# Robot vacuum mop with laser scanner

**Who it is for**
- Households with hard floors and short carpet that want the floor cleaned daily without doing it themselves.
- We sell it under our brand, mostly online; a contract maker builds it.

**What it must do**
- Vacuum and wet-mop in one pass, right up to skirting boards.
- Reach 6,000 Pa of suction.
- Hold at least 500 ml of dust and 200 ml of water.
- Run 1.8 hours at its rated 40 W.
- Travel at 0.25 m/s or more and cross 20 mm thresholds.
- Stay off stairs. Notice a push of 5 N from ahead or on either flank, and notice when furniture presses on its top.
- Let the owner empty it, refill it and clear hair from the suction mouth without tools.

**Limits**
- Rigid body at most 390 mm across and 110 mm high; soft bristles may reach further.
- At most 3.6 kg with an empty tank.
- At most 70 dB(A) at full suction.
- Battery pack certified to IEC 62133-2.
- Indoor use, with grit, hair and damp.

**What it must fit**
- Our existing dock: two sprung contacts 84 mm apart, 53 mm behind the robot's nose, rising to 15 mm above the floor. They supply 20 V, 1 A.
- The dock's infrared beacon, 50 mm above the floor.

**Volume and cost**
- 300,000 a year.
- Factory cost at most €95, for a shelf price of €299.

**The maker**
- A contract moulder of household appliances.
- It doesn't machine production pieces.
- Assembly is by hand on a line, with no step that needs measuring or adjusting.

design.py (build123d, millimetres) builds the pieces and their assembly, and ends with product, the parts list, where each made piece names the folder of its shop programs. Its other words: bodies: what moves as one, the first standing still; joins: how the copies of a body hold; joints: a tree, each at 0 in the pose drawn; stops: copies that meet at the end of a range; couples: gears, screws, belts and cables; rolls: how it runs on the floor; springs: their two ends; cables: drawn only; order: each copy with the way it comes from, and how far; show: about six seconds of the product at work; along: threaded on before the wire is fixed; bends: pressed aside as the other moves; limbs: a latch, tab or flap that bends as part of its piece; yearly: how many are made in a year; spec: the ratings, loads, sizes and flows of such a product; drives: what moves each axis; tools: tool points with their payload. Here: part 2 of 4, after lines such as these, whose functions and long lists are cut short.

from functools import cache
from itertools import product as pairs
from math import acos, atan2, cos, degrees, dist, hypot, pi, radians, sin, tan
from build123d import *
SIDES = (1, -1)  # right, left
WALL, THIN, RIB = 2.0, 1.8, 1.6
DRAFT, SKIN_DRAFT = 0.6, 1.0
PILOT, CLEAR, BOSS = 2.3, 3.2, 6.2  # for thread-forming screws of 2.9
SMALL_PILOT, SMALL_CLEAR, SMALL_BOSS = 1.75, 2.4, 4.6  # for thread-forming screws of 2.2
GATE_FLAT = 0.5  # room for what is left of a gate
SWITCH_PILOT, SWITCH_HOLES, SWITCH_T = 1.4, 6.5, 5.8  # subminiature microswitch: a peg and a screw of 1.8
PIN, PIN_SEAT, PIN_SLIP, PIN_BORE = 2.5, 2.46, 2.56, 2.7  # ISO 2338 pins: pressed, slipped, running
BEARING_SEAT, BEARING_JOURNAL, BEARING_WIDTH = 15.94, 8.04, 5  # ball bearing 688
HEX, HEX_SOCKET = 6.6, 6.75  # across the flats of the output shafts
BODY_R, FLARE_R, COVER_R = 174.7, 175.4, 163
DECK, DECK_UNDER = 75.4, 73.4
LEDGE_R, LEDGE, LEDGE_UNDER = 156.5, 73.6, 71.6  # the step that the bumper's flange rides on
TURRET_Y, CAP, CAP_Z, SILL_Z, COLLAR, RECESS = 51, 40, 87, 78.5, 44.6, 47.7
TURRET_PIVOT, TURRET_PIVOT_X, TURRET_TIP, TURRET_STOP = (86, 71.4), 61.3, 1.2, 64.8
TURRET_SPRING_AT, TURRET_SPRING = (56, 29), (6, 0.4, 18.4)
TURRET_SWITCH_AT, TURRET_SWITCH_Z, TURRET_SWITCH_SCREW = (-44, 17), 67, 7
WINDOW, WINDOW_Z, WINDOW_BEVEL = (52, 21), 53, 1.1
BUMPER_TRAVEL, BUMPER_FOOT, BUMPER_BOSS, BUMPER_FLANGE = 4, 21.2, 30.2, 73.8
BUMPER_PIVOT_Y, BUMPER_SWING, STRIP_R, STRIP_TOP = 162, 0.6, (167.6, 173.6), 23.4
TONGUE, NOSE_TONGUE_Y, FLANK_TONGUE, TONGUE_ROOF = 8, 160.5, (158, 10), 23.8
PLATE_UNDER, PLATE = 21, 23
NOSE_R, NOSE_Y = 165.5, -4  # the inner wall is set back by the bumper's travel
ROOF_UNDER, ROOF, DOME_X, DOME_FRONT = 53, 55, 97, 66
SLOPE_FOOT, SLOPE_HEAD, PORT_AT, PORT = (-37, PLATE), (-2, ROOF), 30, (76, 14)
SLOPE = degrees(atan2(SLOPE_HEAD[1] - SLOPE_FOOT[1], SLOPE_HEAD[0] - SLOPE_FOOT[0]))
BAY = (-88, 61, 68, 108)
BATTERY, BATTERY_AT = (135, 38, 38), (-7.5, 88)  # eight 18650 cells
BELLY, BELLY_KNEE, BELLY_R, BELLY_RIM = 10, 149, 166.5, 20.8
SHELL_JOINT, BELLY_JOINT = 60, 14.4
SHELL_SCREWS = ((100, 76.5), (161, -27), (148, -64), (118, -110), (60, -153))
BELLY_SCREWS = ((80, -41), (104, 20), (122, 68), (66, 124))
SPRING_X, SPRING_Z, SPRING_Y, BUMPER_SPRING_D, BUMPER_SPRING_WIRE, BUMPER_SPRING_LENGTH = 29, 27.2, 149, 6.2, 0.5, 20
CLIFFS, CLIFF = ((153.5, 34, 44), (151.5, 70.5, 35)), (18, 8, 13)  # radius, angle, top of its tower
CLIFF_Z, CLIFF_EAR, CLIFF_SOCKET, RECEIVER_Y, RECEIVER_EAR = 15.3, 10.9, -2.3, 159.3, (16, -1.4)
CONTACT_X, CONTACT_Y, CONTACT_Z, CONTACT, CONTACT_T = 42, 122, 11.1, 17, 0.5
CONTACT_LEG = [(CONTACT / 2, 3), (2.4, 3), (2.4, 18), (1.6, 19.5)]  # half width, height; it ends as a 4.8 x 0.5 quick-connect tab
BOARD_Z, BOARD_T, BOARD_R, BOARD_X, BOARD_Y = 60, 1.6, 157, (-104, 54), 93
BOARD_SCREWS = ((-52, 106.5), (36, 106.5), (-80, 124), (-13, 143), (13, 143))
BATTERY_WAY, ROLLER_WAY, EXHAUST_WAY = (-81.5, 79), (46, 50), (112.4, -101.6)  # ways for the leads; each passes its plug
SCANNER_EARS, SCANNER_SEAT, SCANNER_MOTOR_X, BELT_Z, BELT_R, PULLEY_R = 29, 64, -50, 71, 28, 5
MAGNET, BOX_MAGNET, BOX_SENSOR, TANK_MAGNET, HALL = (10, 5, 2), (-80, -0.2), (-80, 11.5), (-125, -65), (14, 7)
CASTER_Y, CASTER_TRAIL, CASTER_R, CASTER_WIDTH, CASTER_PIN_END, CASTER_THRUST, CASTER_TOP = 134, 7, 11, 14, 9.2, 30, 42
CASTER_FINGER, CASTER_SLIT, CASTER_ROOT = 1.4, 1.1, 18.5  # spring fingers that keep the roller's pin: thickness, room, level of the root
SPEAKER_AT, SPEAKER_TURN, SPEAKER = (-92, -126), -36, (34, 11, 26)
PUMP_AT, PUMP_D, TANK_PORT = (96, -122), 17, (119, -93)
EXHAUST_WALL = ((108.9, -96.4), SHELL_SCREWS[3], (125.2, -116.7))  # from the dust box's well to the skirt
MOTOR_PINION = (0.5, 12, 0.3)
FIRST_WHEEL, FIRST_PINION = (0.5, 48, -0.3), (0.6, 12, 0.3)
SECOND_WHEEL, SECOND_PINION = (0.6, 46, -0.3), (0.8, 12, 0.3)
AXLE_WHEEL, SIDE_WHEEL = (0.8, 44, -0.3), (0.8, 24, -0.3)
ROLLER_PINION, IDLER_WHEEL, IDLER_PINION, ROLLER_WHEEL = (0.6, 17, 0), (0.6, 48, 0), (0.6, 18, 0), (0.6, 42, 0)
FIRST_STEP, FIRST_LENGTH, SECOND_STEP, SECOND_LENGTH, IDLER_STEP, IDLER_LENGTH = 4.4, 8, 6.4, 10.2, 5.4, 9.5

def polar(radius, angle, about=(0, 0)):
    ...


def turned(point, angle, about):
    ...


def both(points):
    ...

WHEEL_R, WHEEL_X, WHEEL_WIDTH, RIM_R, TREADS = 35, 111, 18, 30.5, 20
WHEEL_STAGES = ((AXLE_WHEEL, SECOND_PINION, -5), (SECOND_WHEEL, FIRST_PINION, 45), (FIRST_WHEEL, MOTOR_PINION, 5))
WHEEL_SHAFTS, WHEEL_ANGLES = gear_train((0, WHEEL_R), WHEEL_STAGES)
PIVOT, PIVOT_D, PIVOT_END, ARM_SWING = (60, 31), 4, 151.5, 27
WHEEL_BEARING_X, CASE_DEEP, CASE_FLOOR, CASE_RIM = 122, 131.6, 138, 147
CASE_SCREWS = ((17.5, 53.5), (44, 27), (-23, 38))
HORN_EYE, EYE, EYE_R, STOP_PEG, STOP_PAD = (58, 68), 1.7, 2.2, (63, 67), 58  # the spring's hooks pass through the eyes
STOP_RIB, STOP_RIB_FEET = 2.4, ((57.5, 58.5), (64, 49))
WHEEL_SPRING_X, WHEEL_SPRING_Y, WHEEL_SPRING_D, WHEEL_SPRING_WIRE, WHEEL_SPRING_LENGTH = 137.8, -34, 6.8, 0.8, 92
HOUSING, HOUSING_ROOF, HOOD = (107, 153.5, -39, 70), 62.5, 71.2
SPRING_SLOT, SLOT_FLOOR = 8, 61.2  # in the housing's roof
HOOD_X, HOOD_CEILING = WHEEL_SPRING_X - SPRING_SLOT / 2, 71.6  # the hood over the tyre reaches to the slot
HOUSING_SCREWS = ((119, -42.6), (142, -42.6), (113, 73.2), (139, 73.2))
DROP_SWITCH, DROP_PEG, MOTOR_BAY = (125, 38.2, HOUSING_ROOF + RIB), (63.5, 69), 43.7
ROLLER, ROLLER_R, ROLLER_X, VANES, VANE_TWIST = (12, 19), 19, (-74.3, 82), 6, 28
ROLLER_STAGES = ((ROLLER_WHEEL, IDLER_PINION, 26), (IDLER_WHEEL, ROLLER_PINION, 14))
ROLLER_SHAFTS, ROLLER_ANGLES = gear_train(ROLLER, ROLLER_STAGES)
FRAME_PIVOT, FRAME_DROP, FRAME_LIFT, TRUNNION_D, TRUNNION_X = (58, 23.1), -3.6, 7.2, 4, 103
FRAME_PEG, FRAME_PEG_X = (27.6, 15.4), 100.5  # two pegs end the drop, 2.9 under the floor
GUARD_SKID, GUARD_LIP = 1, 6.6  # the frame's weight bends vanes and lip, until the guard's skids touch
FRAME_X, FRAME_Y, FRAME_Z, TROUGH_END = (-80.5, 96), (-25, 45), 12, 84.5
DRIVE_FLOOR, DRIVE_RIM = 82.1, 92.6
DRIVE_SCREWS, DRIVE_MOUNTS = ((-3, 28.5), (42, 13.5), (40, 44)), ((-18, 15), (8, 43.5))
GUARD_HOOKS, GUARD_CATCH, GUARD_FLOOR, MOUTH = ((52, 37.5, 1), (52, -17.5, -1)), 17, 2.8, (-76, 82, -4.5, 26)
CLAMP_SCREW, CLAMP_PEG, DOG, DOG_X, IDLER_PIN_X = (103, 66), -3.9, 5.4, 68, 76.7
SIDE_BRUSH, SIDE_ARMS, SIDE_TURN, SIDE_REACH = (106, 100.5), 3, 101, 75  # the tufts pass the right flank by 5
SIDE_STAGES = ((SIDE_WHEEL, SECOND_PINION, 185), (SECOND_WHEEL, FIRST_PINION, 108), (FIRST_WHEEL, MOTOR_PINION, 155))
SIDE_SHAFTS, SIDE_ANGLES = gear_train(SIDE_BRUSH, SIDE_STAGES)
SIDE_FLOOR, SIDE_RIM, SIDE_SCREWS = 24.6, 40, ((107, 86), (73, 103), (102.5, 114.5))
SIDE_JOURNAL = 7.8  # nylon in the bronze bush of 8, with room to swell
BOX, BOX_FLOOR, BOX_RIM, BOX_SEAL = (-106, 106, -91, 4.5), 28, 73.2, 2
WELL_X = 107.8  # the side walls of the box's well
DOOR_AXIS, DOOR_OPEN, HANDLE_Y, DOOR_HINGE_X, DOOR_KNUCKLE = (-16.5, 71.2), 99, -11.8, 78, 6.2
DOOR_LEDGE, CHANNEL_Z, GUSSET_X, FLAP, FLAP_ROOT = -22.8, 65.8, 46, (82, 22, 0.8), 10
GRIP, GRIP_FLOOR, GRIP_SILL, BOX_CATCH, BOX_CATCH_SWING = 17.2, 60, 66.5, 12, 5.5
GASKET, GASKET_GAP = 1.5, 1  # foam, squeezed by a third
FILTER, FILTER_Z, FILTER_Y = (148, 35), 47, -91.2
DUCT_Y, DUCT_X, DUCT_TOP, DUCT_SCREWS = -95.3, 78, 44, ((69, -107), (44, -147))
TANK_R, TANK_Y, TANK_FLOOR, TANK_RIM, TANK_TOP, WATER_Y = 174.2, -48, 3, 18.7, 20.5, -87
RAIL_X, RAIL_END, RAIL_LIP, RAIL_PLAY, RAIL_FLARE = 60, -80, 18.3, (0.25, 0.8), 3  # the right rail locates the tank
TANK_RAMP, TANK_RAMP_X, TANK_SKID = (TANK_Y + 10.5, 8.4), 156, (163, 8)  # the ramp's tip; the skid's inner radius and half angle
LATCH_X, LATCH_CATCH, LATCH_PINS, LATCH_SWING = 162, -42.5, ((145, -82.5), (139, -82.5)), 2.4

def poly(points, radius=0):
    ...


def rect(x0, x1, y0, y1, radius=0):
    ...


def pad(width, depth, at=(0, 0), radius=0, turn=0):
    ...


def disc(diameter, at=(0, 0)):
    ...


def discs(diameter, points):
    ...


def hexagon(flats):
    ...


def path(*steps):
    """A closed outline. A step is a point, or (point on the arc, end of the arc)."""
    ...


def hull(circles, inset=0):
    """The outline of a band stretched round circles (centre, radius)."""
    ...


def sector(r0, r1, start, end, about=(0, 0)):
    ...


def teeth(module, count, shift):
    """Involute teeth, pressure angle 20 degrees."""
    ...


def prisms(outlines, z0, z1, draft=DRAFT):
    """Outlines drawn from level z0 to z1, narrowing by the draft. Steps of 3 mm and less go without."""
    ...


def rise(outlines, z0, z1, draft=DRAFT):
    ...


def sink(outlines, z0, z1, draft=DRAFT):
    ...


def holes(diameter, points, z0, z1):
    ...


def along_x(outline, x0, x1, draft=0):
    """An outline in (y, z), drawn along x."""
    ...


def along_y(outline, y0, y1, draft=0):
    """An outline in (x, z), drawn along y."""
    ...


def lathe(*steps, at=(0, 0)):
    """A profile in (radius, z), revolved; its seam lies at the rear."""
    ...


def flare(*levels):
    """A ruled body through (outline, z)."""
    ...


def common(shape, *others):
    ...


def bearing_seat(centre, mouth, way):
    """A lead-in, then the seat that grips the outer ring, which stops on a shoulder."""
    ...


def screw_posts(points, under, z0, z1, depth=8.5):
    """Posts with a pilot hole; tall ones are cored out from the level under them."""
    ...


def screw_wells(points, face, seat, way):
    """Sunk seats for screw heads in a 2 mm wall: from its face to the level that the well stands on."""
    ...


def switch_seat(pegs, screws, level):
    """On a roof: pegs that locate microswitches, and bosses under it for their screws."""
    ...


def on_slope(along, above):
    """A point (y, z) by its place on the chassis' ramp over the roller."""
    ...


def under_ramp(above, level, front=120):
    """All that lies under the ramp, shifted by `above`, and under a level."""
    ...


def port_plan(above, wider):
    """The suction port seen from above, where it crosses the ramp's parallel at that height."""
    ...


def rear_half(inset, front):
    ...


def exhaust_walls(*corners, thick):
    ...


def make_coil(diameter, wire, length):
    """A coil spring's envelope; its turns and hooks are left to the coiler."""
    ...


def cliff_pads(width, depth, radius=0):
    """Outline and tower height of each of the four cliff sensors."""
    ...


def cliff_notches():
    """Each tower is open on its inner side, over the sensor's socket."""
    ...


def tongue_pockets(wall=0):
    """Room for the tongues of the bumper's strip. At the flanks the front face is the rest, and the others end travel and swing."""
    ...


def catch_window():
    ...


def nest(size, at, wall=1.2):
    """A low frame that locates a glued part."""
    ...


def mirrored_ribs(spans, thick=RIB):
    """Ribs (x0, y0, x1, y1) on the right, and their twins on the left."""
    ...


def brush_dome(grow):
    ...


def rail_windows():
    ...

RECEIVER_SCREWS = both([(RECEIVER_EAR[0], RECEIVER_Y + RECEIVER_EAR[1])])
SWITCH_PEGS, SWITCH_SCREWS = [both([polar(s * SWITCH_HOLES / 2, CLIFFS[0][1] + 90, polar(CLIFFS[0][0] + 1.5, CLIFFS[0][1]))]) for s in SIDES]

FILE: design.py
def make_chassis():
    nose, caster = (0, NOSE_Y), (0, CASTER_Y)
    x0, x1, y0, y1 = BAY
    contacts = both([(CONTACT_X, CONTACT_Y)])
    with BuildPart() as part:
        tail = BODY_R - WALL - 0.3
        rise(disc(2 * NOSE_R, nose) + (disc(2 * tail) & rear_half(WALL + 0.6, -9)) - rect(-20, 20, -180, GATE_FLAT - tail), PLATE_UNDER, PLATE)
        # Inner wall behind the bumper, open at the wheel housings, switches and springs
        arcs = [(0, 12), (41, 77.8), (82, 90)]
        wall = [sector(NOSE_R - 2.4, NOSE_R - 0.2, a, b, nose) for a, b in arcs[:2] + [(180 - b, 180 - a) for a, b in arcs[:2]]]
        rise(wall, PLATE, LEDGE_UNDER)
        rise(sector(NOSE_R - 2.4, NOSE_R - 0.2, arcs[2][0], 180 - arcs[2][0], nose), PLATE, WINDOW_Z - 5)
        rise(discs(SMALL_BOSS + 0.5, RECEIVER_SCREWS), PLATE, WINDOW_Z - 5)
        holes(SMALL_PILOT, RECEIVER_SCREWS, WINDOW_Z - 5, WINDOW_Z - 10.5)
        # Roofed pockets that guide the bumper
        rise([pocket & disc(2 * NOSE_R - 0.2, nose) for pocket in tongue_pockets(THIN)], PLATE, TONGUE_ROOF + THIN)
        cheek = TONGUE / 2 + 0.3 + THIN
        rise(rect(-cheek, cheek, NOSE_TONGUE_Y, STRIP_R[0] - BUMPER_TRAVEL - 0.3), PLATE_UNDER, TONGUE_ROOF)
        rise(rect(-cheek, cheek, NOSE_TONGUE_Y, STRIP_R[0]), TONGUE_ROOF, TONGUE_ROOF + THIN)
        # Domes over roller, battery, caster and cliff sensors
        add(brush_dome(WALL))
        rise(rect(x0 - WALL, x1 + WALL, y0 - WALL, y1 + WALL, 3), PLATE_UNDER, ROOF)
        rise(disc(44.6, caster), PLATE, CASTER_THRUST + WALL)
        rise(disc(10, caster), CASTER_THRUST + WALL, CASTER_TOP)
        for outline, top in cliff_pads(CLIFF[0] + 4, CLIFF[1] + 4, 1.5):
            rise(outline, PLATE, top)
        rise([pad(9, 8.4, p) for p in both([(TRUNNION_X - 2.5, FRAME_PIVOT[0])])], PLATE, FRAME_PIVOT[1] + 4)
        add(brush_dome(0), mode=Mode.SUBTRACT)
        sink(rect(x0, x1, y0, y1, 1.5), PLATE_UNDER, ROOF_UNDER)
        sink(disc(41, caster), PLATE_UNDER, CASTER_THRUST)
        sink(tongue_pockets(), PLATE_UNDER, TONGUE_ROOF)
        for outline, top in cliff_pads(CLIFF[0] + 0.2, CLIFF[1] + 0.2):
            sink(outline, PLATE_UNDER, top - WALL)
        sink([pad(9, 4.3, p) for p in both([(TRUNNION_X - 4, FRAME_PIVOT[0])])], PLATE_UNDER, FRAME_PIVOT[1] + 2.1)
        rise(pad(RIB, 16, (BATTERY_AT[0] - BATTERY[0] / 2 - 1.1, y1 - 7.5)), ROOF_UNDER, PLATE + 8)
        # Dust box well, with ribs that the box stands on
        well = [(WELL_X, HOUSING[2] - 0.4), (WELL_X, DUCT_Y), (DUCT_X + 0.3, DUCT_Y), (DUCT_X + 0.3, DUCT_Y - 2.2),
                (WELL_X + 2.2, DUCT_Y - 2.2), (WELL_X + 2.2, HOUSING[2] - 0.4)]
        rise([poly([(s * x, y) for x, y in well]) for s in SIDES], PLATE, DECK_UNDER - 0.4)
        rise([rect(s * (BOX_CATCH / 2 + 1.5), s * DOME_X, BOX[3] + 0.3, BOX[3] + 2.1) for s in SIDES], ROOF, DECK_UNDER - 0.4)
        sink(rect(-52, 52, BOX[3], BOX[3] + 3), DECK_UNDER, DECK_UNDER - 2.2)  # the turret's guard dips here
        rise([pad(RIB, 40, (x, -65)) for x in (-85, 0, 85)], PLATE, BOX_FLOOR)
        # The box's catch: a leaf whose barb lies over the sill of the grip, where the lifting finger pushes it aside
        barb = GRIP_SILL + 0.1
        leaf = [(0.43, ROOF), (1.95, ROOF), (1.6, barb + 4.4), (0.5, barb + 4.4), (-0.9, barb + 0.6), (-0.9, barb), (0.3, barb)]
        add(common(along_x(poly([(BOX[3] + y, z) for y, z in leaf]), -9, 9), *prisms(pad(BOX_CATCH, 12, (0, BOX[3])), ROOF, DECK)))
        # Walls that lead the exhaust to the grille, rear wall, and ribs that stiffen the plate
        rise(exhaust_walls(*EXHAUST_WALL, thick=2.2), PLATE, SHELL_JOINT)
        sink([pad(7, 5, (s * EXHAUST_WAY[0], EXHAUST_WAY[1]), turn=-56 * s) for s in SIDES], SHELL_JOINT, SHELL_JOINT - 8.5)
        rise([sector(160, 162.4, a, a + 30) for a in (196.5, 313.5)], PLATE, SHELL_JOINT)
        rise(mirrored_ribs([(101, -85, 101, -45), (42, -85, 42, -45)]), PLATE, BOX_FLOOR - 0.2)
        rise(mirrored_ribs([(109, -51, 153, -51), (109, -78, 141, -78), (107.8, -100.5, 125.5, -100.5)]), PLATE, PLATE + 20)
        rise(mirrored_ribs([(22, 109, 22, 130), (28, 109, 28, 140)]), PLATE, PLATE + 20)
        # Cradles for springs, speaker, pump and Hall sensors
        rise([pad(9.8, 11.6, (x, SPRING_Y + 4)) - pad(6.6, 12, (x, SPRING_Y + 6)) for x in (SPRING_X, -SPRING_X)], PLATE, SPRING_Z + 4)
        rise([pad(RIB, 10, (x, SPRING_Y + 4)) for x in (SPRING_X, -SPRING_X)], PLATE, SPRING_Z - BUMPER_SPRING_D / 2 - 0.2)
        rise(pad(SPEAKER[0] + 3.2, SPEAKER[1] + 3.2, SPEAKER_AT, 2, SPEAKER_TURN) - pad(*SPEAKER[:2], SPEAKER_AT, 1, SPEAKER_TURN), PLATE, PLATE + 6)
        rise(disc(PUMP_D + 3.2, PUMP_AT) - disc(PUMP_D - 0.3, PUMP_AT), PLATE, PLATE + 12)
        rise(nest(HALL, TANK_MAGNET), PLATE, PLATE + 1.2)
        rise(nest(HALL, BOX_SENSOR), ROOF, ROOF + 1.2)
        # For the turret's guard: forks for its trunnions, spigots for its springs, and the stand of its switch
        (y, z), screw = TURRET_PIVOT, (TURRET_SWITCH_AT[0], TURRET_SWITCH_AT[1] + TURRET_SWITCH_SCREW)
        rise([pad(2.4, 9.4, (s * TURRET_PIVOT_X, y)) for s in SIDES], ROOF, DECK_UNDER - 0.4)
        sink([pad(4, 4.2, (s * TURRET_PIVOT_X, y)) for s in SIDES], DECK_UNDER, z - 2)
        rise(discs(4.6, both([TURRET_SPRING_AT])), ROOF, TURRET_STOP)
        rise(disc(SMALL_BOSS + 0.3, screw) + pad(RIB, 12, TURRET_SWITCH_AT) + pad(8, RIB, TURRET_SWITCH_AT), ROOF, TURRET_SWITCH_Z)
        rise(disc(1.3, (TURRET_SWITCH_AT[0], TURRET_SWITCH_AT[1] - 4.6)), TURRET_SWITCH_Z, TURRET_SWITCH_Z + 1.2)
        holes(SMALL_PILOT, [screw], TURRET_SWITCH_Z, TURRET_SWITCH_Z - 6.5)
        # Posts
        rise(discs(10.4, both(SHELL_SCREWS)), PLATE, SHELL_JOINT)
        sink(discs(6.8, both(SHELL_SCREWS)), PLATE_UNDER, SHELL_JOINT - THIN)
        holes(CLEAR, both(SHELL_SCREWS), SHELL_JOINT - THIN, SHELL_JOINT)
        rise(discs(BOSS, BOARD_SCREWS[:2]), ROOF_UNDER, ROOF_UNDER - 2.7)
        screw_posts(list(BOARD_SCREWS[:2]), ROOF_UNDER, ROOF, BOARD_Z)
        screw_posts(list(BOARD_SCREWS[2:3]), PLATE_UNDER, PLATE, BOARD_Z)
        screw_posts(list(BOARD_SCREWS[3:]), CASTER_THRUST, CASTER_THRUST + WALL, BOARD_Z)
        screw_posts([(x * SCANNER_EARS, TURRET_Y + y * SCANNER_EARS) for x, y in pairs(SIDES, SIDES)], ROOF_UNDER, ROOF, SCANNER_SEAT, 9)
        screw_posts(both(DUCT_SCREWS), PLATE_UNDER, PLATE, DUCT_TOP)
        rise(discs(SMALL_BOSS, both([CLAMP_SCREW])), PLATE, PLATE + 5)
        holes(SMALL_PILOT, both([CLAMP_SCREW]), PLATE_UNDER, PLATE + 3.6)
        holes(2, both([(CLAMP_SCREW[0], CLAMP_SCREW[1] + CLAMP_PEG)]), PLATE_UNDER, PLATE_UNDER + 1.4)
        switch_seat(SWITCH_PEGS, SWITCH_SCREWS, CLIFFS[0][2])
        # Underside: bosses, contact carriers, tank rails and catches
        rise(discs(BOSS, both(BELLY_SCREWS)), PLATE_UNDER, BELLY_JOINT)
        holes(PILOT, both(BELLY_SCREWS), BELLY_JOINT, PLATE)
        rise(mirrored_ribs([(26, 112, 91, 112), (91, 70, 91, 112.8), (105, -44, 105, 14), (86, -44, 105.8, -44), (0, -44, 74, -44),
                            (26, 111.2, 26, 146)]), PLATE_UNDER, BELLY_JOINT)
        rise([pad(13, 13, p, 1) - pad(9.8, 9.8, p) for p in contacts], PLATE_UNDER, CONTACT_Z + CONTACT_T)
        rise([rect(s * (RAIL_X - THIN), s * (RAIL_X + 4), RAIL_END, TANK_Y) for s in SIDES], PLATE_UNDER, RAIL_LIP - WALL)
        sink(rail_windows(), PLATE, RAIL_LIP)
        lead_in = [(RAIL_END - 1, RAIL_LIP - 1.4), (RAIL_END + 5, RAIL_LIP), (TANK_Y + 1, RAIL_LIP), (TANK_Y + 1, PLATE_UNDER), (RAIL_END - 1, PLATE_UNDER)]
        add([along_x(poly(lead_in), s * (RAIL_X + 0.05), s * (RAIL_X + 5)) for s in SIDES], mode=Mode.SUBTRACT)
        catch = [(0.1, -4.5), (3.1, -4.5), (3.1, -1.5), (0.1, 0)]
        rise([poly([(s * (LATCH_X + x), LATCH_CATCH + y) for x, y in catch]) for s in SIDES], PLATE_UNDER, BELLY)
        # Openings
        plate = [rect(s * (HOUSING[0] + THIN), s * (HOUSING[1] - THIN), HOUSING[2] + THIN, PIVOT[0] + 2.8, 2) for s in SIDES]
        plate += discs(CLEAR, both(HOUSING_SCREWS)) + discs(SMALL_CLEAR, SIDE_SCREWS) + [disc(15.2, SIDE_BRUSH), disc(7, TANK_PORT)]
        plate += [pad(1.2, 5.2, (x + s * (CONTACT - CONTACT_T) / 2, y)) for x, y in contacts for s in SIDES]
        sink(plate, PLATE_UNDER, PLATE)
        holes(5.2, [caster], CASTER_THRUST, CASTER_TOP)
        sink([pad(11.4, 18, BATTERY_WAY, 1), disc(11, ROLLER_WAY), catch_window()], ROOF_UNDER, ROOF)
        add(cliff_notches(), mode=Mode.SUBTRACT)
        sink(port_plan(-1, 5), BOX_FLOOR, ROOF, 0)
    return part.part


def belly_tray(inset, top=BELLY_RIM):
    rim = BELLY_R - 1.6 * inset
    return lathe((0, BELLY + inset), (BELLY_KNEE - inset / 4, BELLY + inset), (rim, BELLY_RIM - 0.5), (rim, top), (0, top))


def make_bottom_cover():
    """Its rim is a 30 degree ramp that begins above a 20 mm threshold; it keeps in the battery, the charging pads and the cliff sensors."""
    rear, contacts = TANK_Y + 0.8, both([(CONTACT_X, CONTACT_Y)])
    with BuildPart() as part:
        add(common(belly_tray(0), *prisms(rect(-170, 170, rear, 170), BELLY_RIM, BELLY - 1)))
        add(common(belly_tray(WALL), *prisms(rect(-170, 170, rear + RIB, 170), BELLY_RIM, BELLY)), mode=Mode.SUBTRACT)
        ears = both([polar(s * CLIFF_EAR, a + 90, polar(r, a)) for r, a, _ in CLIFFS for s in SIDES])
        add([common(post, belly_tray(WALL / 2, PLATE)) for post in prisms(discs(3, ears), BELLY, PLATE_UNDER - RIB - 0.1)])
        screw_wells(both(BELLY_SCREWS), BELLY, BELLY_JOINT, 1)
        rise([pad(60, RIB, (BATTERY_AT[0], y)) for y in (BAY[2] - 0.1, BAY[3] + 0.1)], BELLY + WALL, BELLY_RIM)
        rise(mirrored_ribs([(0, 53, 92, 53), (84, 74, 130, 74), (32, 136, 60, 136), (103, -30, 103, 14)]), BELLY + WALL, BELLY_JOINT)
        # Skids lead a threshold under the tank's ramp
        y, z = TANK_RAMP
        skid = poly([(y + 9.5, BELLY), (y + 2.5, z - 0.4), (y + 1.5, z - 0.4), (y + 0.6, BELLY)])
        add([along_x(skid, s * x - 0.6, s * x + 0.6) for x in (15, 55, 100) for s in SIDES])
        openings = [rect(-DOME_X, DOME_X, FRAME_Y[0] - 1.5, FRAME_Y[1] + 4, 3), disc(41, (0, CASTER_Y)), disc(19, SIDE_BRUSH)]
        openings += [rect(s * (HOUSING[0] + THIN), s * (CASE_RIM + 4.2), -WHEEL_R - 1.5, 56, 3) for s in SIDES]
        openings += [outline for outline, _ in cliff_pads(CLIFF[0] + 0.6, CLIFF[1] + 0.6, 1)]
        openings += [pad(CONTACT - 3, CONTACT - 3, p, 1) for p in contacts]
        sink(openings, BELLY - 1, BELLY_RIM + 1, 0)
        sink([pad(CONTACT + 0.6, CONTACT + 0.6, p, 0.5) for p in contacts], BELLY + WALL, CONTACT_Z)
    return part.part


def make_charging_pad():
    """A plated face between its carrier and the bottom cover; its legs pass the chassis plate, and one takes the lead's receptacle."""
    half, t = CONTACT / 2, CONTACT_T
    with BuildPart() as part:
        section = rect(-half, half, 0, 30, 2 * t) - rect(-half + t, half - t, t, 30 - t, t)
        add(along_y(section, -half, half))
        leg = [(half, 0), *CONTACT_LEG]
        add(along_x(poly(leg + [(-y, z) for y, z in leg[::-1]]), -half - 1, half + 1), mode=Mode.INTERSECT)
    return part.part


def board_outline():
    return disc(2 * BOARD_R, (0, NOSE_Y)) & rect(*BOARD_X, BOARD_Y, 170, 2)


def make_main_board():
    with BuildPart() as part:
        rise(board_outline(), 0, BOARD_T)
        holes(CLEAR, BOARD_SCREWS, 0, BOARD_T)
    return part.part


def make_sheet(outline, thickness):
    with BuildPart() as part:
        rise(outline, 0, thickness, 0)
    return part.part


def make_battery_pad():
    return make_sheet(pad(110, 28, radius=3), 4)


def make_caster_fork():
    """The roller's pin snaps into two slots from below, so that the roller comes out for cleaning. Each slot's front lip is a spring finger."""
    half, axle = CASTER_WIDTH / 2 + 0.4, (-CASTER_TRAIL, CASTER_R)
    pocket = (-half, half, -CASTER_TRAIL - CASTER_R - 1, -CASTER_TRAIL + CASTER_R + 1)
    back, front, end = axle[0] + PIN_SLIP / 2, axle[0] + PIN_SLIP / 2 + CASTER_FINGER, CASTER_PIN_END + CASTER_SLIT
    with BuildPart() as part:
        add(lathe((0, 7), (14, 7), (19.6, 16), (19.7, 20), (0, 20)))
        add(lathe((0, 8.8), (13, 8.8), (17.8, 16.5), (17.9, 20), (0, 20)), mode=Mode.SUBTRACT)
        box = prisms(rect(-half - THIN, half + THIN, -25, pocket[3] + THIN), 7, 25.4)[0]
        add(common(box, lathe((0, 7), (14, 7), (19.6, 16), (19.7, 20), (19.6, 25.4), (0, 25.4))))
        rise(disc(9.4), 25.4, CASTER_THRUST)
        rise(pad(2 * CASTER_PIN_END + 3, 6.4, (0, -CASTER_TRAIL), 1), 7.5, CASTER_R + 3.2)
        rise(rect(-end - 1.4, end + 1.4, back - CASTER_SLIT - 1.4, front + CASTER_SLIT + 1.4, 1), 7.5, CASTER_ROOT + 1.4)
        sink(rect(*pocket, 3) & disc(36.4), 7, 23.6)
        holes(4.95, [(0, 0)], 23, CASTER_THRUST)
        throat = [(1.7, 7), (1.05, CASTER_R - 1.2), (1.05, CASTER_R)]
        slot = poly([(axle[0] + s * y, z) for s in SIDES for y, z in throat[::s]]) + disc(PIN_SLIP, axle)
        add(common(along_x(slot, -12, 12), *prisms(pad(2 * CASTER_PIN_END, 9, (0, -CASTER_TRAIL)), 7, 14)), mode=Mode.SUBTRACT)
        sink(rect(-end, end, back - CASTER_SLIT, front + CASTER_SLIT), 7, CASTER_ROOT)
        finger = poly([(axle[0], 7), (front - 0.12, 7), (front, CASTER_ROOT), (back - 0.08, CASTER_ROOT), (back, CASTER_R), axle]) - slot
        add([common(along_x(finger, -12, 12), *prisms(rect(s * half, s * CASTER_PIN_END, -12, 0), CASTER_ROOT, 7)) for s in SIDES])
    return part.part


def make_caster_roller():
    half = CASTER_WIDTH / 2
    with BuildPart() as part:
        add(lathe((PIN_BORE / 2, -half), (CASTER_R - 3, -half), ((CASTER_R - 0.8, -half / 2), (CASTER_R, 0)),
                  ((CASTER_R - 0.8, half / 2), (CASTER_R - 3, half)), (PIN_BORE / 2, half)))
        for way in SIDES:
            add(lathe((3.4, way * half), (6.6, way * half), (6.5, way), (3.6, way)), mode=Mode.SUBTRACT)
    return part.part


def make_headed_pin(d, length, head, height, groove, neck, width):
    r = d / 2
    with BuildPart() as part:
        add(lathe((0, -height), (head / 2, -height), (head / 2, 0), (r, 0), (r, groove), (neck / 2, groove), (neck / 2, groove + width),
                  (r, groove + width), (r, length - 0.4), (r - 0.4, length), (0, length)))
    return part.part


# ---------------------------------------------------------------- gears


def make_pinion(size, length, shaft):
    with BuildPart() as part:
        rise(teeth(*size), 0, length, 0)
        holes(shaft - 0.06, [(0, 0)], 0, length)
    return part.part


def make_compound_gear(pinion, wheel, step, length):
    """A pinion under a wheel, whose web is thinned from both faces."""
    with BuildPart() as part:
        rise(teeth(*pinion), 0, step, 0)
        rise(teeth(*wheel), step, length, 0)
        web = disc(wheel[0] * wheel[1] - 6) - disc(pinion[0] * (pinion[1] + 2) + 1.5)
        sink(web, step, step + 0.8)
        sink(web, length, length - 0.8)
        holes(PIN_BORE, [(0, 0)], 0, length)
    return part.part


def make_motor_pinion():
    return make_pinion(MOTOR_PINION, 3.9, 2)


def make_first_gear():
    return make_compound_gear(FIRST_PINION, FIRST_WHEEL, FIRST_STEP, FIRST_LENGTH)


def make_second_gear():
    return make_compound_gear(SECOND_PINION, SECOND_WHEEL, SECOND_STEP, SECOND_LENGTH)


def make_roller_pinion():
    return make_pinion(ROLLER_PINION, 4.5, 2.3)


def make_idler_gear():
    return make_compound_gear(IDLER_PINION, IDLER_WHEEL, IDLER_STEP, IDLER_LENGTH)


def output_wheel(size, width):
    rise(teeth(*size), 0, width, 0)
    web = disc(size[0] * size[1] - 6.5) - disc(9.6)
    sink(web, 0, width / 2 - 1.1, 2)
    sink(web, width, width / 2 + 1.1, 2)


def make_axle_gear():
    """The wheel's shaft: shoulder, journal for the bearing, hexagon for the hub."""
    shoulder = WHEEL_BEARING_X + BEARING_WIDTH - CASE_DEEP - 0.7
    with BuildPart() as part:
        output_wheel(AXLE_WHEEL, 5.4)
        rise(disc(9.6), 0, shoulder)
        rise(disc(BEARING_JOURNAL), shoulder, shoulder - BEARING_WIDTH + 1, 0)
        rise(disc(BEARING_JOURNAL), shoulder - BEARING_WIDTH + 1, shoulder - BEARING_WIDTH, 8)
        rise(hexagon(HEX), shoulder - BEARING_WIDTH, shoulder - BEARING_WIDTH - 5.5)
        sink(disc(PIN_BORE + 0.04), 5.4, shoulder + 0.9)
        sink(disc(PILOT + 0.1), shoulder - BEARING_WIDTH - 5.5, shoulder - 0.5)
    return part.part


def make_roller_gear():
    """Its shaft ends in the square dog that drives the roller."""
    crown = DOG_X - DRIVE_FLOOR - 0.4
    with BuildPart() as part:
        output_wheel(ROLLER_WHEEL, 4.6)
        rise(disc(9.6), 0, -1.2)
        rise(disc(BEARING_JOURNAL), -1.2, -1.2 - BEARING_WIDTH, 0)
        rise(pad(DOG, DOG), -1.2 - BEARING_WIDTH, crown)
        rise(pad(DOG - 0.18, DOG - 0.18), crown, crown - 0.8, 25)
        sink(disc(PIN_BORE + 0.04), 4.6, -5.4)
    return part.part


def make_side_gear():
    with BuildPart() as part:
        rise(teeth(*SIDE_WHEEL), 0, 5.4, 0)
        sink(disc(12), 5.4, 2.6)
        rise(disc(9.6), 0, -0.6)
        rise(disc(SIDE_JOURNAL), -0.6, -6.3, 0)
        rise(disc(SIDE_JOURNAL), -6.3, -9.3, 1)
        rise(hexagon(HEX), -9.3, -14.8)
        sink(disc(4), 2.6, -6)
        holes(SMALL_PILOT, [(0, 0)], -14.8, -7.5)
    return part.part


# ---------------------------------------------------------------- wheel modules
# Gear case, cover, hub and tyre are drawn with the robot's y, z and x as their x, y and z.


def motor_screws(centre, way, spacing):
    return [polar(s * spacing / 2, way + 90, centre) for s in SIDES]


def case_outline(inset=0):
    axle, second, first, motor = WHEEL_SHAFTS
    return hull([(axle, 21.4), (second, 17), (first, 15), (motor, 15), (PIVOT, 7.4), (CASE_SCREWS[2], 3.2)], inset)


def case_bowl(inset=0):
    return hull([(WHEEL_SHAFTS[0], 20.8), (WHEEL_SHAFTS[1], 8.6)], inset)


def handed(part, side, about):
    return part if side > 0 else mirror(part, about)


@cache
def make_gear_case(side=1):
    """The swing arm: its horn takes the spring, one peg on the horn ends the drop, and another presses the switch's lever."""
    axle, second, first, motor = WHEEL_SHAFTS
    back, bowl = CASE_FLOOR - RIB, CASE_DEEP - RIB
    with BuildPart() as part:
        rise(case_outline(), back, CASE_RIM, 1)
        sink(case_outline(RIB + 0.1), CASE_RIM, CASE_FLOOR, 1)
        rise(case_bowl(), back, bowl, 1)
        rise(disc(20, axle), bowl, WHEEL_BEARING_X)
        sink(case_bowl(RIB), CASE_FLOOR, CASE_DEEP, 1)
        bearing_seat(axle, WHEEL_BEARING_X, 1)
        sink(disc(14.2, axle), CASE_DEEP, WHEEL_BEARING_X + BEARING_WIDTH)
        rise(disc(5.4, second), bowl, bowl - 2.2)
        rise(disc(5.2, first), back, back - 2.8)
        rise(disc(5.4, first), CASE_FLOOR, CASE_FLOOR + 0.2)
        holes(PIN_SEAT, [second], CASE_DEEP, CASE_DEEP - 2.6)
        holes(PIN_SEAT, [first], CASE_FLOOR + 1, CASE_FLOOR - 3.2)
        rise(disc(8.2, PIVOT), back, bowl - 0.3)
        rise(disc(8.2, PIVOT), CASE_FLOOR, PIVOT_END)
        holes(PIVOT_D + 0.2, [PIVOT], bowl - 1, CASE_RIM + 5)
        sink(disc(PIVOT_D + 0.41, PIVOT), PIVOT_END, back + 4.4, 0.55)
        sink(disc(PIVOT_D + 0.28, PIVOT), bowl - 0.3, back - 3, 0.55)
        rise(discs(SMALL_BOSS, CASE_SCREWS), CASE_FLOOR, CASE_RIM)
        sink(discs(SMALL_PILOT + 0.06, CASE_SCREWS), CASE_RIM, CASE_FLOOR)
        horn = hull([(STOP_PEG, 2.6), ((60.4, 66), 2.1), ((58.4, 58), 1.4), ((62.5, 53), 1.2)]) + hull([(HORN_EYE, EYE_R), (STOP_PEG, EYE_R)])
        cam = [DROP_PEG, polar(4, -ARM_SWING, DROP_PEG)]  # it trips the drop switch one degree before the stop
        rise(horn + hull([(STOP_PEG, 2.5), *[(p, 1.9) for p in cam]]), back, back + 2.8)
        rise(hull([(p, 1.55) for p in cam]), back, DROP_SWITCH[0] + 4)
        rise(disc(4, STOP_PEG), back + 2.8, CASE_RIM - 0.5)
        # Two ribs brace the stop's peg on the case's wall, for when the wheel snaps out
        rise([hull([(p, STOP_RIB / 2) for p in (STOP_PEG, foot)]) - case_outline(1) for foot in STOP_RIB_FEET], back, CASE_RIM - 0.5)
        rise(rect(-3, 3, STOP_PAD - 2.4, STOP_PAD), back, CASE_RIM - 1)
        holes(EYE, [HORN_EYE], back, back + 3)
        holes(6.3, [motor], back, CASE_FLOOR)
        rise(discs(6.2, motor_screws(motor, WHEEL_STAGES[2][2], 17)), CASE_FLOOR, back + WALL)
        holes(CLEAR, motor_screws(motor, WHEEL_STAGES[2][2], 17), back, back + WALL)
    return handed(part.part, side, Plane.XY)


@cache
def make_gear_cover(side=1):
    axle, second, first, _ = WHEEL_SHAFTS
    face = CASE_RIM + RIB
    with BuildPart() as part:
        rise(case_outline(), CASE_RIM, face)
        rise(disc(5.6, axle), CASE_RIM, CASE_FLOOR)
        rise(disc(5.6, second), CASE_RIM, CASE_DEEP + SECOND_LENGTH + 0.7)
        rise(disc(5.4, first), CASE_RIM, CASE_RIM - 0.4)
        rise(disc(5.4, first), face, face + 1.6)
        holes(PIN_SEAT, [axle], CASE_FLOOR, CASE_RIM + 0.4)
        sink(disc(PIN_SLIP + 0.08, second), CASE_DEEP + SECOND_LENGTH + 0.7, CASE_RIM + 0.4)
        holes(PIN_SLIP, [first], CASE_FLOOR, face + 0.5)
        holes(8.2, [PIVOT], CASE_RIM, face)
        holes(SMALL_CLEAR, CASE_SCREWS, CASE_RIM, face)
    return handed(part.part, side, Plane.XY)


def make_wheel_hub():
    end = WHEEL_BEARING_X - WHEEL_X
    with BuildPart() as part:
        rise(disc(2 * RIM_R), 0, WHEEL_WIDTH)
        sink(disc(2 * RIM_R - 4), WHEEL_WIDTH, THIN)
        rise(disc(10), THIN, end)
        rise([pad(24.5, 1.2, polar(16.8, a), turn=a) for a in range(0, 360, 60)], THIN, 6.5)
        sink(hexagon(HEX_SOCKET), end, end - 5.7)
        sink(disc(6.4), 0, 3.3)
        holes(CLEAR, [(0, 0)], 3.3, end - 5.7)
    return part.part


def make_tyre():
    """Two rows of blocks, staggered by half a pitch."""
    middle, pitch = WHEEL_WIDTH / 2, 360 / TREADS
    with BuildPart() as part:
        for way in SIDES:
            starts = [pitch * (k + (way > 0) / 2) - 0.3 * pitch for k in range(TREADS)]
            steps = [polar(WHEEL_R - 2.2, starts[0] - 1)]
            for a in starts:
                steps += [polar(WHEEL_R, a), (polar(WHEEL_R, a + 0.3 * pitch), polar(WHEEL_R, a + 0.6 * pitch))]
                steps += [polar(WHEEL_R - 2.2, a + 0.6 * pitch + 1), polar(WHEEL_R - 2.2, a + pitch - 1)]
            rise(path(*steps), middle, middle + way * middle)
        sink(disc(2 * RIM_R), 0, WHEEL_WIDTH)
    return part.part


def make_wheel_spring():
    return make_coil(WHEEL_SPRING_D, WHEEL_SPRING_WIRE, WHEEL_SPRING_LENGTH)


STOP_Y = turned(STOP_PEG, ARM_SWING, PIVOT)[0] - 2
ANCHOR_EYE, ANCHOR_Y = (WHEEL_SPRING_Y, HORN_EYE[1]), WHEEL_SPRING_Y - 1.2

@cache
def make_wheel_housing(side=1):
    x0, x1, y0, y1 = HOUSING
    sx, sy, roof = DROP_SWITCH
    with BuildPart() as part:
        rise(rect(x0, x1, y0, STOP_Y + 0.4, 2), PLATE, roof)
        rise(rect(x0 + 0.5, HOOD_X, -27, 27, 3), roof, DECK_UNDER - 0.4, 3)
        sink(rect(x0 + THIN, x1 - THIN, y0 + THIN, 60), PLATE, HOUSING_ROOF)
        sink(rect(x0 + 2.2, HOOD_X - RIB, -25.2, 25.2, 1.5), HOUSING_ROOF, HOOD_CEILING, 3)
        sink(rect(x0 - 2, x0 + 4, 24, 60), PLATE, HOUSING_ROOF)
        # Open bay for the motor, with the inner seat of the pivot; the drop switch's seat on the roof
        bay = [(x1, STOP_Y - 2), (x1, y1 - 3), (x1 - 3, y1), (x0, y1), (x0, y1 - THIN), (x1 - 3.8, y1 - THIN), (x1 - THIN, y1 - 3.8),
               (x1 - THIN, STOP_Y - 2)]
        rise(poly(bay), PLATE, MOTOR_BAY)
        rise(rect(126.5, 129.5, PIVOT[0] - 3.5, y1 - 1), PLATE, PIVOT[1] + 4)
        switch_seat([(sx - SWITCH_HOLES / 2, sy)], [(sx + SWITCH_HOLES / 2, sy)], roof)
        add(along_x(disc(PIVOT_D + 0.12, PIVOT), 125, x1 + 1), mode=Mode.SUBTRACT)
        # A fence that keeps the harness off the spring, two stops, and the spring's slot and eye; the upper stop ties the roof across the slot
        rise(rect(145.6, 147, WHEEL_SPRING_Y + 3, STOP_Y - 1), roof, HOOD)
        rise(rect(HOOD_X - RIB, 146, -2.5, 2.5), HOUSING_ROOF, STOP_PAD)
        rise(rect(142.4, 147, STOP_Y - 2.2, STOP_Y), roof, roof + 2.9)
        sink(rect(HOOD_X, HOOD_X + SPRING_SLOT, ANCHOR_Y, 60), SLOT_FLOOR, roof, 0)
        rise(rect(WHEEL_SPRING_X - 2.6, WHEEL_SPRING_X + 2.6, y0 + 0.6, ANCHOR_Y), roof, HOOD)
        eye = hull([(ANCHOR_EYE, EYE_R), ((ANCHOR_Y - 0.5, HORN_EYE[1]), EYE_R)]) - disc(EYE, ANCHOR_EYE)
        add(along_x(eye, WHEEL_SPRING_X - 1.3, WHEEL_SPRING_X + 1.3))
        # Bosses for the screws from below
        ties = [rect(x - 1.5, x + 1.5, y, wall) for (x, y), wall in zip(HOUSING_SCREWS, (y0 + 1, y0 + 1, y1 - 1, y1 - 1))]
        rise([disc(BOSS, p) + tie for p, tie in zip(HOUSING_SCREWS, ties)], PLATE, PLATE + 9)
        sink(discs(PILOT + 0.1, HOUSING_SCREWS), PLATE, PLATE + 9)
    return handed(part.part, side, Plane.YZ)


# ---------------------------------------------------------------- roller module

TROUGH_FACE = -13  # the trough's sloping face, under the chassis' ramp


def trough_section(inset, foot):
    y, z = ROLLER
    r, start = 23 - inset, on_slope(0, TROUGH_FACE - inset)
    rear, slope = -15 + inset, tan(radians(SLOPE))
    return path((rear, foot), (rear, start[1] + (rear - start[0]) * slope), (start[0] + (z + r - start[1]) / slope, z + r), (y, z + r),
                (polar(r, 45, ROLLER), (y + r, z)), (y + r, foot))


def trough(inset):
    plan = rect(FRAME_X[0] - 5, TROUGH_END + THIN - inset, -14.9 + inset, ROLLER[0] + 22.95 - inset)
    return common(along_x(trough_section(inset, FRAME_Z), FRAME_X[0] - bool(inset), 100), *prisms(plan, FRAME_Z, 50))


def make_brush_frame():
    x0, x1 = FRAME_X
    (rear_y, rear_z), (top_y, top_z) = DRIVE_MOUNTS
    with BuildPart() as part:
        rise(rect(x0, x1, *FRAME_Y), FRAME_Z, FRAME_Z + WALL)
        add(trough(0))
        # Bosses for the gear case, the arm with the right trunnion and stop peg, and stiffening fins
        add([along_x(path((y - 2.2, foot), (y - 2.1, z), ((y, z + 2.1), (y + 2.1, z)), (y + 2.2, foot)), x0, x0 + 7)
             for y, z, foot in ((rear_y, rear_z, FRAME_Z), (top_y, top_z, top_z - 3))])
        rise(rect(x0, x0 + 7, rear_y, -14), FRAME_Z, rear_z + 1)
        rise(rect(x1 - 3, x1, FRAME_PEG[0] - 2.5, FRAME_PIVOT[0] + 4), FRAME_Z + 1, FRAME_PIVOT[1] + 3.5)
        rise(rect(TROUGH_END, x1 - 1, 30, 32), FRAME_Z + 1, FRAME_PIVOT[1])
        add([along_x(disc(TRUNNION_D, FRAME_PIVOT), x1 - 1, TRUNNION_X), along_x(disc(3, FRAME_PEG), x1 - 1, FRAME_PEG_X)])
        add(trough(THIN), mode=Mode.SUBTRACT)
        add([along_x(disc(SMALL_PILOT, p), x0, x0 + 5.8) for p in DRIVE_MOUNTS], mode=Mode.SUBTRACT)
        rise([pad(11, RIB, (x, y + way * RIB)) for x, y, way in both(GUARD_HOOKS)], FRAME_Z + WALL, GUARD_CATCH)
        # Slot for the bearing cap, outlet, and windows for the guard's hooks
        sink(rect(TROUGH_END - 1, TROUGH_END + 5, ROLLER[0] - 6.15, ROLLER[0] + 6.15), FRAME_Z, ROLLER[1] + 6.1)
        sink(port_plan(TROUGH_FACE - THIN / 2, 3.4), 24, 45, 0)
        sink([pad(9, 2.8, (x, y - way * 0.6)) for x, y, way in both(GUARD_HOOKS)], FRAME_Z, FRAME_Z + WALL)
    return part.part


def drive_outline(inset=0):
    roller, idler, motor = ROLLER_SHAFTS
    return hull([(roller, 15.4), (idler, 17.2), (motor, 13), (FRAME_PIVOT, 4.4), *[(p, 3) for p in DRIVE_SCREWS]], inset)


def make_roller_gear_case():
    """It also closes the trough's left end; drawn as the wheel's gear case, z along the robot's -x."""
    roller, idler, motor = ROLLER_SHAFTS
    face = -FRAME_X[0]
    with BuildPart() as part:
        end_wall = hull([(p, 3.4) for p in DRIVE_MOUNTS] + [((-12, 25), 3), ((20, 25), 14)])
        rise(drive_outline(), face, DRIVE_RIM)
        rise(end_wall, face, DRIVE_FLOOR)
        sink(drive_outline(RIB), DRIVE_RIM, DRIVE_FLOOR)
        rise(disc(19.4, roller), face, 76.3)
        bearing_seat(roller, 76.3, 1)
        holes(14.2, [roller], 76.3, DRIVE_FLOOR)
        rise(disc(5.2, idler), DRIVE_FLOOR, DRIVE_FLOOR + 0.2)
        rise(disc(5.4, idler), face, IDLER_PIN_X - 1.1)
        holes(PIN_SEAT, [idler], IDLER_PIN_X, DRIVE_FLOOR + 1)
        rise(discs(SMALL_BOSS, DRIVE_SCREWS), DRIVE_FLOOR, DRIVE_RIM)
        sink(discs(SMALL_PILOT + 0.06, DRIVE_SCREWS), DRIVE_RIM, DRIVE_FLOOR)
        holes(10.1, [motor], face, DRIVE_FLOOR)
        holes(2.7, motor_screws(motor, ROLLER_STAGES[1][2], 16), face, DRIVE_FLOOR)
        holes(SMALL_CLEAR, DRIVE_MOUNTS, face, DRIVE_FLOOR)
    return mirror(part.part, Plane.XY)


def make_roller_gear_cover():
    roller, idler, _ = ROLLER_SHAFTS
    face = DRIVE_RIM + RIB
    with BuildPart() as part:
        rise(drive_outline(), DRIVE_RIM, face)
        rise(disc(5, roller), DRIVE_RIM, DRIVE_FLOOR + 5.3)
        rise(disc(5.4, idler), DRIVE_RIM, DRIVE_RIM - 0.3)
        rise(discs(5.4, [roller, idler]) + [disc(7, FRAME_PIVOT)], face, -FRAME_X[0] + 15.5)
        rise(disc(TRUNNION_D + 0.06, FRAME_PIVOT), face, TRUNNION_X)
        rise(disc(3.06, FRAME_PEG), face, FRAME_PEG_X)
        holes(PIN_SEAT, [roller], DRIVE_FLOOR, face + 0.6)
        holes(PIN_SLIP, [idler], DRIVE_FLOOR, face + 0.6)
        holes(SMALL_CLEAR, DRIVE_SCREWS, DRIVE_RIM, face)
    return mirror(part.part, Plane.XY)


def roller_cone(past=0):
    return prisms(disc(20.4 + 2 * past * tan(radians(0.55))), ROLLER_X[1] + past, ROLLER_X[0] - past, 0.55)[0]


def make_roller_core():
    """A bearing seat at one end. At the other, a square socket that opens one way, so that the roller can be tilted off."""
    left, right = ROLLER_X
    with BuildPart() as part:
        add(roller_cone())
        sink(disc(14.8), right, left + 9.4, 0.55)
        bearing_seat((0, 0), right, -1)
        socket = (pad(DOG + 0.12, DOG + 2.4), left), (pad(DOG - 0.04, DOG - 0.02), -DOG_X), (pad(DOG - 0.08, DOG - 0.08), left + 7.6)
        add(flare(*socket), mode=Mode.SUBTRACT)
        sink(disc(14.4) - disc(11.4), left, left + 7.4)
    return part.part


def make_roller_rubber():
    """Vanes in a shallow V: their ends lead, and sweep dirt backward and to the middle."""
    left, right = ROLLER_X
    middle, steps = (left + right) / 2, [polar(11.6, -6)]
    for a in range(0, 360, 360 // VANES):
        on = a + 360 // VANES
        steps += [polar(ROLLER_R, a - 1.8), polar(ROLLER_R, a + 1.8), polar(11.6, a + 6), (polar(11.6, (a + on) / 2), polar(11.6, on - 6))]
    with BuildPart() as part:
        add(flare(*[(Rot(0, 0, VANE_TWIST * (0.5 - abs(f))) * path(*steps), middle + f * (right - middle)) for f in (-1, -0.5, 0, 0.5, 1)]))
        add(roller_cone(1), mode=Mode.SUBTRACT)
    return part.part


def make_bearing_cap():
    """Spigot for the roller's bearing, hair guard, and the key that sits in the frame's slot."""
    right = ROLLER_X[1]
    with BuildPart() as part:
        rise(disc(21), right + 0.6, TROUGH_END - 0.5)
        rise(disc(9.8), right + 0.6, right)
        rise(disc(BEARING_JOURNAL), right, right - BEARING_WIDTH, 0)
        rise(rect(-6, 6, FRAME_Z + 0.1 - ROLLER[1], 6), TROUGH_END - 0.5, TROUGH_END + 4.5)
        sink(pad(8.6, 9, (0, -0.4), 1), TROUGH_END + 4.5, TROUGH_END - 0.5)
        sink(disc(4.6), right - BEARING_WIDTH, right + 0.4)
    return part.part


def guard_tray(inset):
    y0, y1, floor = FRAME_Y[0] + inset, FRAME_Y[1] - inset, GUARD_FLOOR + inset
    section = [(y0 - 0.05, FRAME_Z), (y0, 9.5 + inset / 2), (-9 + inset / 3, floor), (30 - inset / 3, floor),
               (y1, 9.5 + inset / 2), (y1 + 0.05, FRAME_Z)]
    plan = rect(FRAME_X[0] + 0.3 - 2 * inset, TROUGH_END + 3.8 - inset, -30, 50)
    return common(along_x(poly(section), -90, 95), *prisms(plan, FRAME_Z, 0))


def make_brush_guard():
    catch = GUARD_CATCH + 0.05
    with BuildPart() as part:
        add(guard_tray(0))
        add(guard_tray(THIN), mode=Mode.SUBTRACT)
        rise(rect(MOUTH[0], MOUTH[1], MOUTH[2] - RIB, MOUTH[2]), GUARD_FLOOR + 1, GUARD_LIP)
        sink(rect(*MOUTH), 0, GUARD_FLOOR + THIN, 0)
        skid = poly([(-8, GUARD_FLOOR), (ROLLER[0] - 8, GUARD_SKID), (ROLLER[0] + 8, GUARD_SKID), (29.5, GUARD_FLOOR)])
        add([along_x(skid, x - 1.5, x + 1.5) for x in (MOUTH[0] - 2, MOUTH[1] + 2)])
        for x, y, way in both(GUARD_HOOKS):
            hook = [(-0.7, 7.5), (-0.55, catch + 3), (0.3, catch + 3), (1.5, catch + 0.8), (1.5, catch + 0.5), (0.65, catch - 0.12), (0.55, 7.5)]
            add(common(along_x(poly([(y + way * u, z) for u, z in hook]), x - 5, x + 5), *prisms(pad(8, 9, (x, y)), 7, 22)))
        sink([pad(8.4, 1.55, (x, y + way * 1.275)) for x, y, way in both(GUARD_HOOKS)], 3, FRAME_Z - 2.5)
    return part.part


def make_guard_lip():
    return make_sheet(pad(MOUTH[1] - MOUTH[0] - 1, GUARD_LIP, radius=0.8), 1)


def make_pivot_clamp():
    with BuildPart() as part:
        rise(rect(-4.5, 4.5, -13, 4, 2), 0, WALL)
        holes(SMALL_CLEAR, [(0, 0)], 0, WALL)
        rise(disc(1.8, (0, CLAMP_PEG)), WALL, WALL + 1.2)
    return part.part


BELLOWS_END = TROUGH_FACE - THIN - 1
BELLOWS_FOLD = [(0, BOX_SEAL - GASKET_GAP), (0, -3.8), (7, -7.6), (0, -11.4), (0, BELLOWS_END)]  # how far it swells, at which level


def port_ring(grow):
    return pad(PORT[0] + 2 * grow, PORT[1] + 2 * grow, radius=4 + grow)


def make_bellows():
    """Buttons into the chassis' port and into the brush frame's; the dust box's gasket lands on its flange.
    Its deep, thin fold, in silicone of 30 Shore A, lets the frame float by its own weight."""
    with BuildPart() as part:
        add(flare(*[(port_ring(g + 1.1), z) for g, z in BELLOWS_FOLD]))
        rise(port_ring(4.8), 0, BOX_SEAL - GASKET_GAP)
        rise(port_ring(4.4), -WALL - 1.2, -WALL)
        rise(port_ring(3.4), TROUGH_FACE, TROUGH_FACE + 1)
        rise(port_ring(3.4), BELLOWS_END, TROUGH_FACE - THIN)
        add(flare(*[(port_ring(g), z) for g, z in BELLOWS_FOLD]), mode=Mode.SUBTRACT)
    return part.part


# ---------------------------------------------------------------- side brush


def side_outline(inset=0):
    out, second, first, motor = SIDE_SHAFTS
    return hull([(out, 12.8), (second, 16.6), (first, 14.7), (motor, 13), *[(p, 3.1) for p in SIDE_SCREWS]], inset)


def make_side_gear_case():
    out, second, first, _ = SIDE_SHAFTS
    with BuildPart() as part:
        rise(side_outline(), PLATE, SIDE_RIM, 1)
        sink(side_outline(RIB - 0.05), SIDE_RIM, SIDE_FLOOR, 1)
        rise(disc(15, out), PLATE, SIDE_FLOOR - 8)
        holes(10.94, [out], SIDE_FLOOR, SIDE_FLOOR - 8)
        sink(disc(11.1, out), SIDE_FLOOR - 8, SIDE_FLOOR - 3.8, 1)
        rise(disc(5.4, second), SIDE_FLOOR, SIDE_FLOOR + 0.4)
        rise(disc(5.4, first), SIDE_FLOOR, SIDE_FLOOR + SECOND_STEP + 0.3)
        holes(PIN_SEAT, [second], PLATE, SIDE_FLOOR + 1)
        holes(PIN_SEAT, [first], SIDE_FLOOR, SIDE_RIM)
        rise(discs(SMALL_BOSS + 0.2, SIDE_SCREWS), SIDE_FLOOR, SIDE_RIM)
        for face, way in ((PLATE, 1), (SIDE_RIM, -1)):
            sink(discs(SMALL_PILOT + 0.06, SIDE_SCREWS), face, face + way * 7.6)
    return part.part


def make_side_gear_cover():
    _, second, first, motor = SIDE_SHAFTS
    face = SIDE_RIM + RIB
    with BuildPart() as part:
        rise(side_outline(), SIDE_RIM, face)
        rise(disc(5.4, second), SIDE_RIM, SIDE_FLOOR + SECOND_LENGTH + 0.8)
        rise(disc(5.4, first), SIDE_RIM, SIDE_RIM - 0.3)
        rise(disc(5.4, second), face, face + 1.1)
        holes(PIN_SLIP, [second, first], SIDE_FLOOR, face)
        holes(6.3, [motor], SIDE_RIM, face)
        holes(2.2, motor_screws(motor, SIDE_STAGES[2][2], 17), SIDE_RIM, face)
        holes(SMALL_CLEAR, SIDE_SCREWS, SIDE_RIM, face)
    return part.part


SIDE_HUB_TOP, SIDE_ARM_Z, SIDE_ARM, SIDE_DROOP, TUFT_SEAT, TUFT_DEPTH = 15.9, 7.2, 18, 12, 2.3, 5
SIDE_WAYS = [Rot(0, 0, a) for a in range(0, 360, 360 // SIDE_ARMS)]
SIDE_SLOPE = Pos(10, 0, SIDE_ARM_Z) * Rot(0, SIDE_DROOP, 0)  # x runs along an arm, from its root


def make_side_brush_hub():
    """The rigid core; the notches in its rim key the soft arms."""
    with BuildPart() as part:
        rise(disc(19) - discs(3, [polar(9.5, a) for a in range(30, 360, 60)]), SIDE_ARM_Z - 1.2, SIDE_ARM_Z + 1.2)
        rise(disc(10.4), SIDE_ARM_Z + 1.2, SIDE_HUB_TOP)
        sink(hexagon(HEX_SOCKET), SIDE_HUB_TOP, SIDE_HUB_TOP - 5.5)
        sink(disc(5.6), SIDE_ARM_Z - 1.2, SIDE_HUB_TOP - 7.3)
        holes(SMALL_CLEAR, [(0, 0)], SIDE_ARM_Z, SIDE_HUB_TOP)
    return part.part


def tuft_root(beyond):
    return SIDE_SLOPE * along_x(disc(TUFT_SEAT), SIDE_ARM - TUFT_DEPTH, SIDE_ARM + beyond)


def make_side_brush_arms():
    """Three soft arms, moulded over the hub and the tufts. They slope so that a straight tuft would end 7 under the floor."""
    arm = [along_x(pad(4, 2.6, radius=0.6), 0, SIDE_ARM - 6), along_x(disc(4.4), SIDE_ARM - 7, SIDE_ARM)]
    with BuildPart() as part:
        add(lathe((7.2, SIDE_ARM_Z - 2), (11.4, SIDE_ARM_Z - 2), (12, SIDE_ARM_Z), (11.4, SIDE_ARM_Z + 2), (7.2, SIDE_ARM_Z + 2)))
        add([way * SIDE_SLOPE * solid for way in SIDE_WAYS for solid in arm])
        add([make_side_brush_hub(), *[way * tuft_root(1) for way in SIDE_WAYS]], mode=Mode.SUBTRACT)
    return part.part


def make_tuft():
    """A bundle of nylon bristles that fans out, as the floor bends it."""
    fan = [(28.1, 2.8, 2.6, 3.35), (35, 3.2, 2.4, 2), (42, 4, 2.2, 1.2), (SIDE_REACH, 7.4, 1.8, 0.9)]  # radius, width, height, level
    with BuildPart() as part:
        add(tuft_root(1.2))
        add(Solid.make_loft([Plane.YZ * Pos(0, z, x) * Wire.make_ellipse(w / 2, h / 2) for x, w, h, z in fan], ruled=True))
    return part.part


# ---------------------------------------------------------------- dust box and air path


def box_body(inset):
    x0, x1, y0, y1 = BOX
    plan = rect(x0 + inset, x1 - inset, y0 + inset, y1 - inset, 4 - inset)
    return prisms(plan, BOX_RIM, BOX_FLOOR + inset, SKIN_DRAFT)[0] - under_ramp(BOX_SEAL + inset, ROOF + 1 + inset)


def filter_window(grow=0):
    return pad(FILTER[0] - 8 + 2 * grow, FILTER[1] - 5 + 2 * grow, (0, FILTER_Z), 2)


DOOR_CATCH, DOOR_LATCH_SWING, DOOR_LIP, BOX_SHELF = 66.6, 6, BOX_RIM - 2.6, ROOF + 1 + THIN


def door_seat():
    return rect(BOX[0] - 1, BOX[1] + 1, BOX[2] - 1, DOOR_LEDGE + THIN)


def hinge_channel():
    """The handle's trough, which crosses the box under the door's hinge edge."""
    return prisms(rect(BOX[0] - 1, BOX[1] + 1, DOOR_LEDGE, HANDLE_Y + THIN), BOX_RIM, CHANNEL_Z, SKIN_DRAFT)[0]


def grip_opening():
    return rect(-GRIP, GRIP, HANDLE_Y + WALL, BOX[3] + 1)


def door_lugs(play=0):
    """From and to, along x, of the handle's lugs on both sides of each of the door's knuckles."""
    return [(x + s * (DOOR_KNUCKLE / 2 + 0.3 - play), x + s * (7 + play)) for x in (DOOR_HINGE_X, -DOOR_HINGE_X) for s in SIDES]
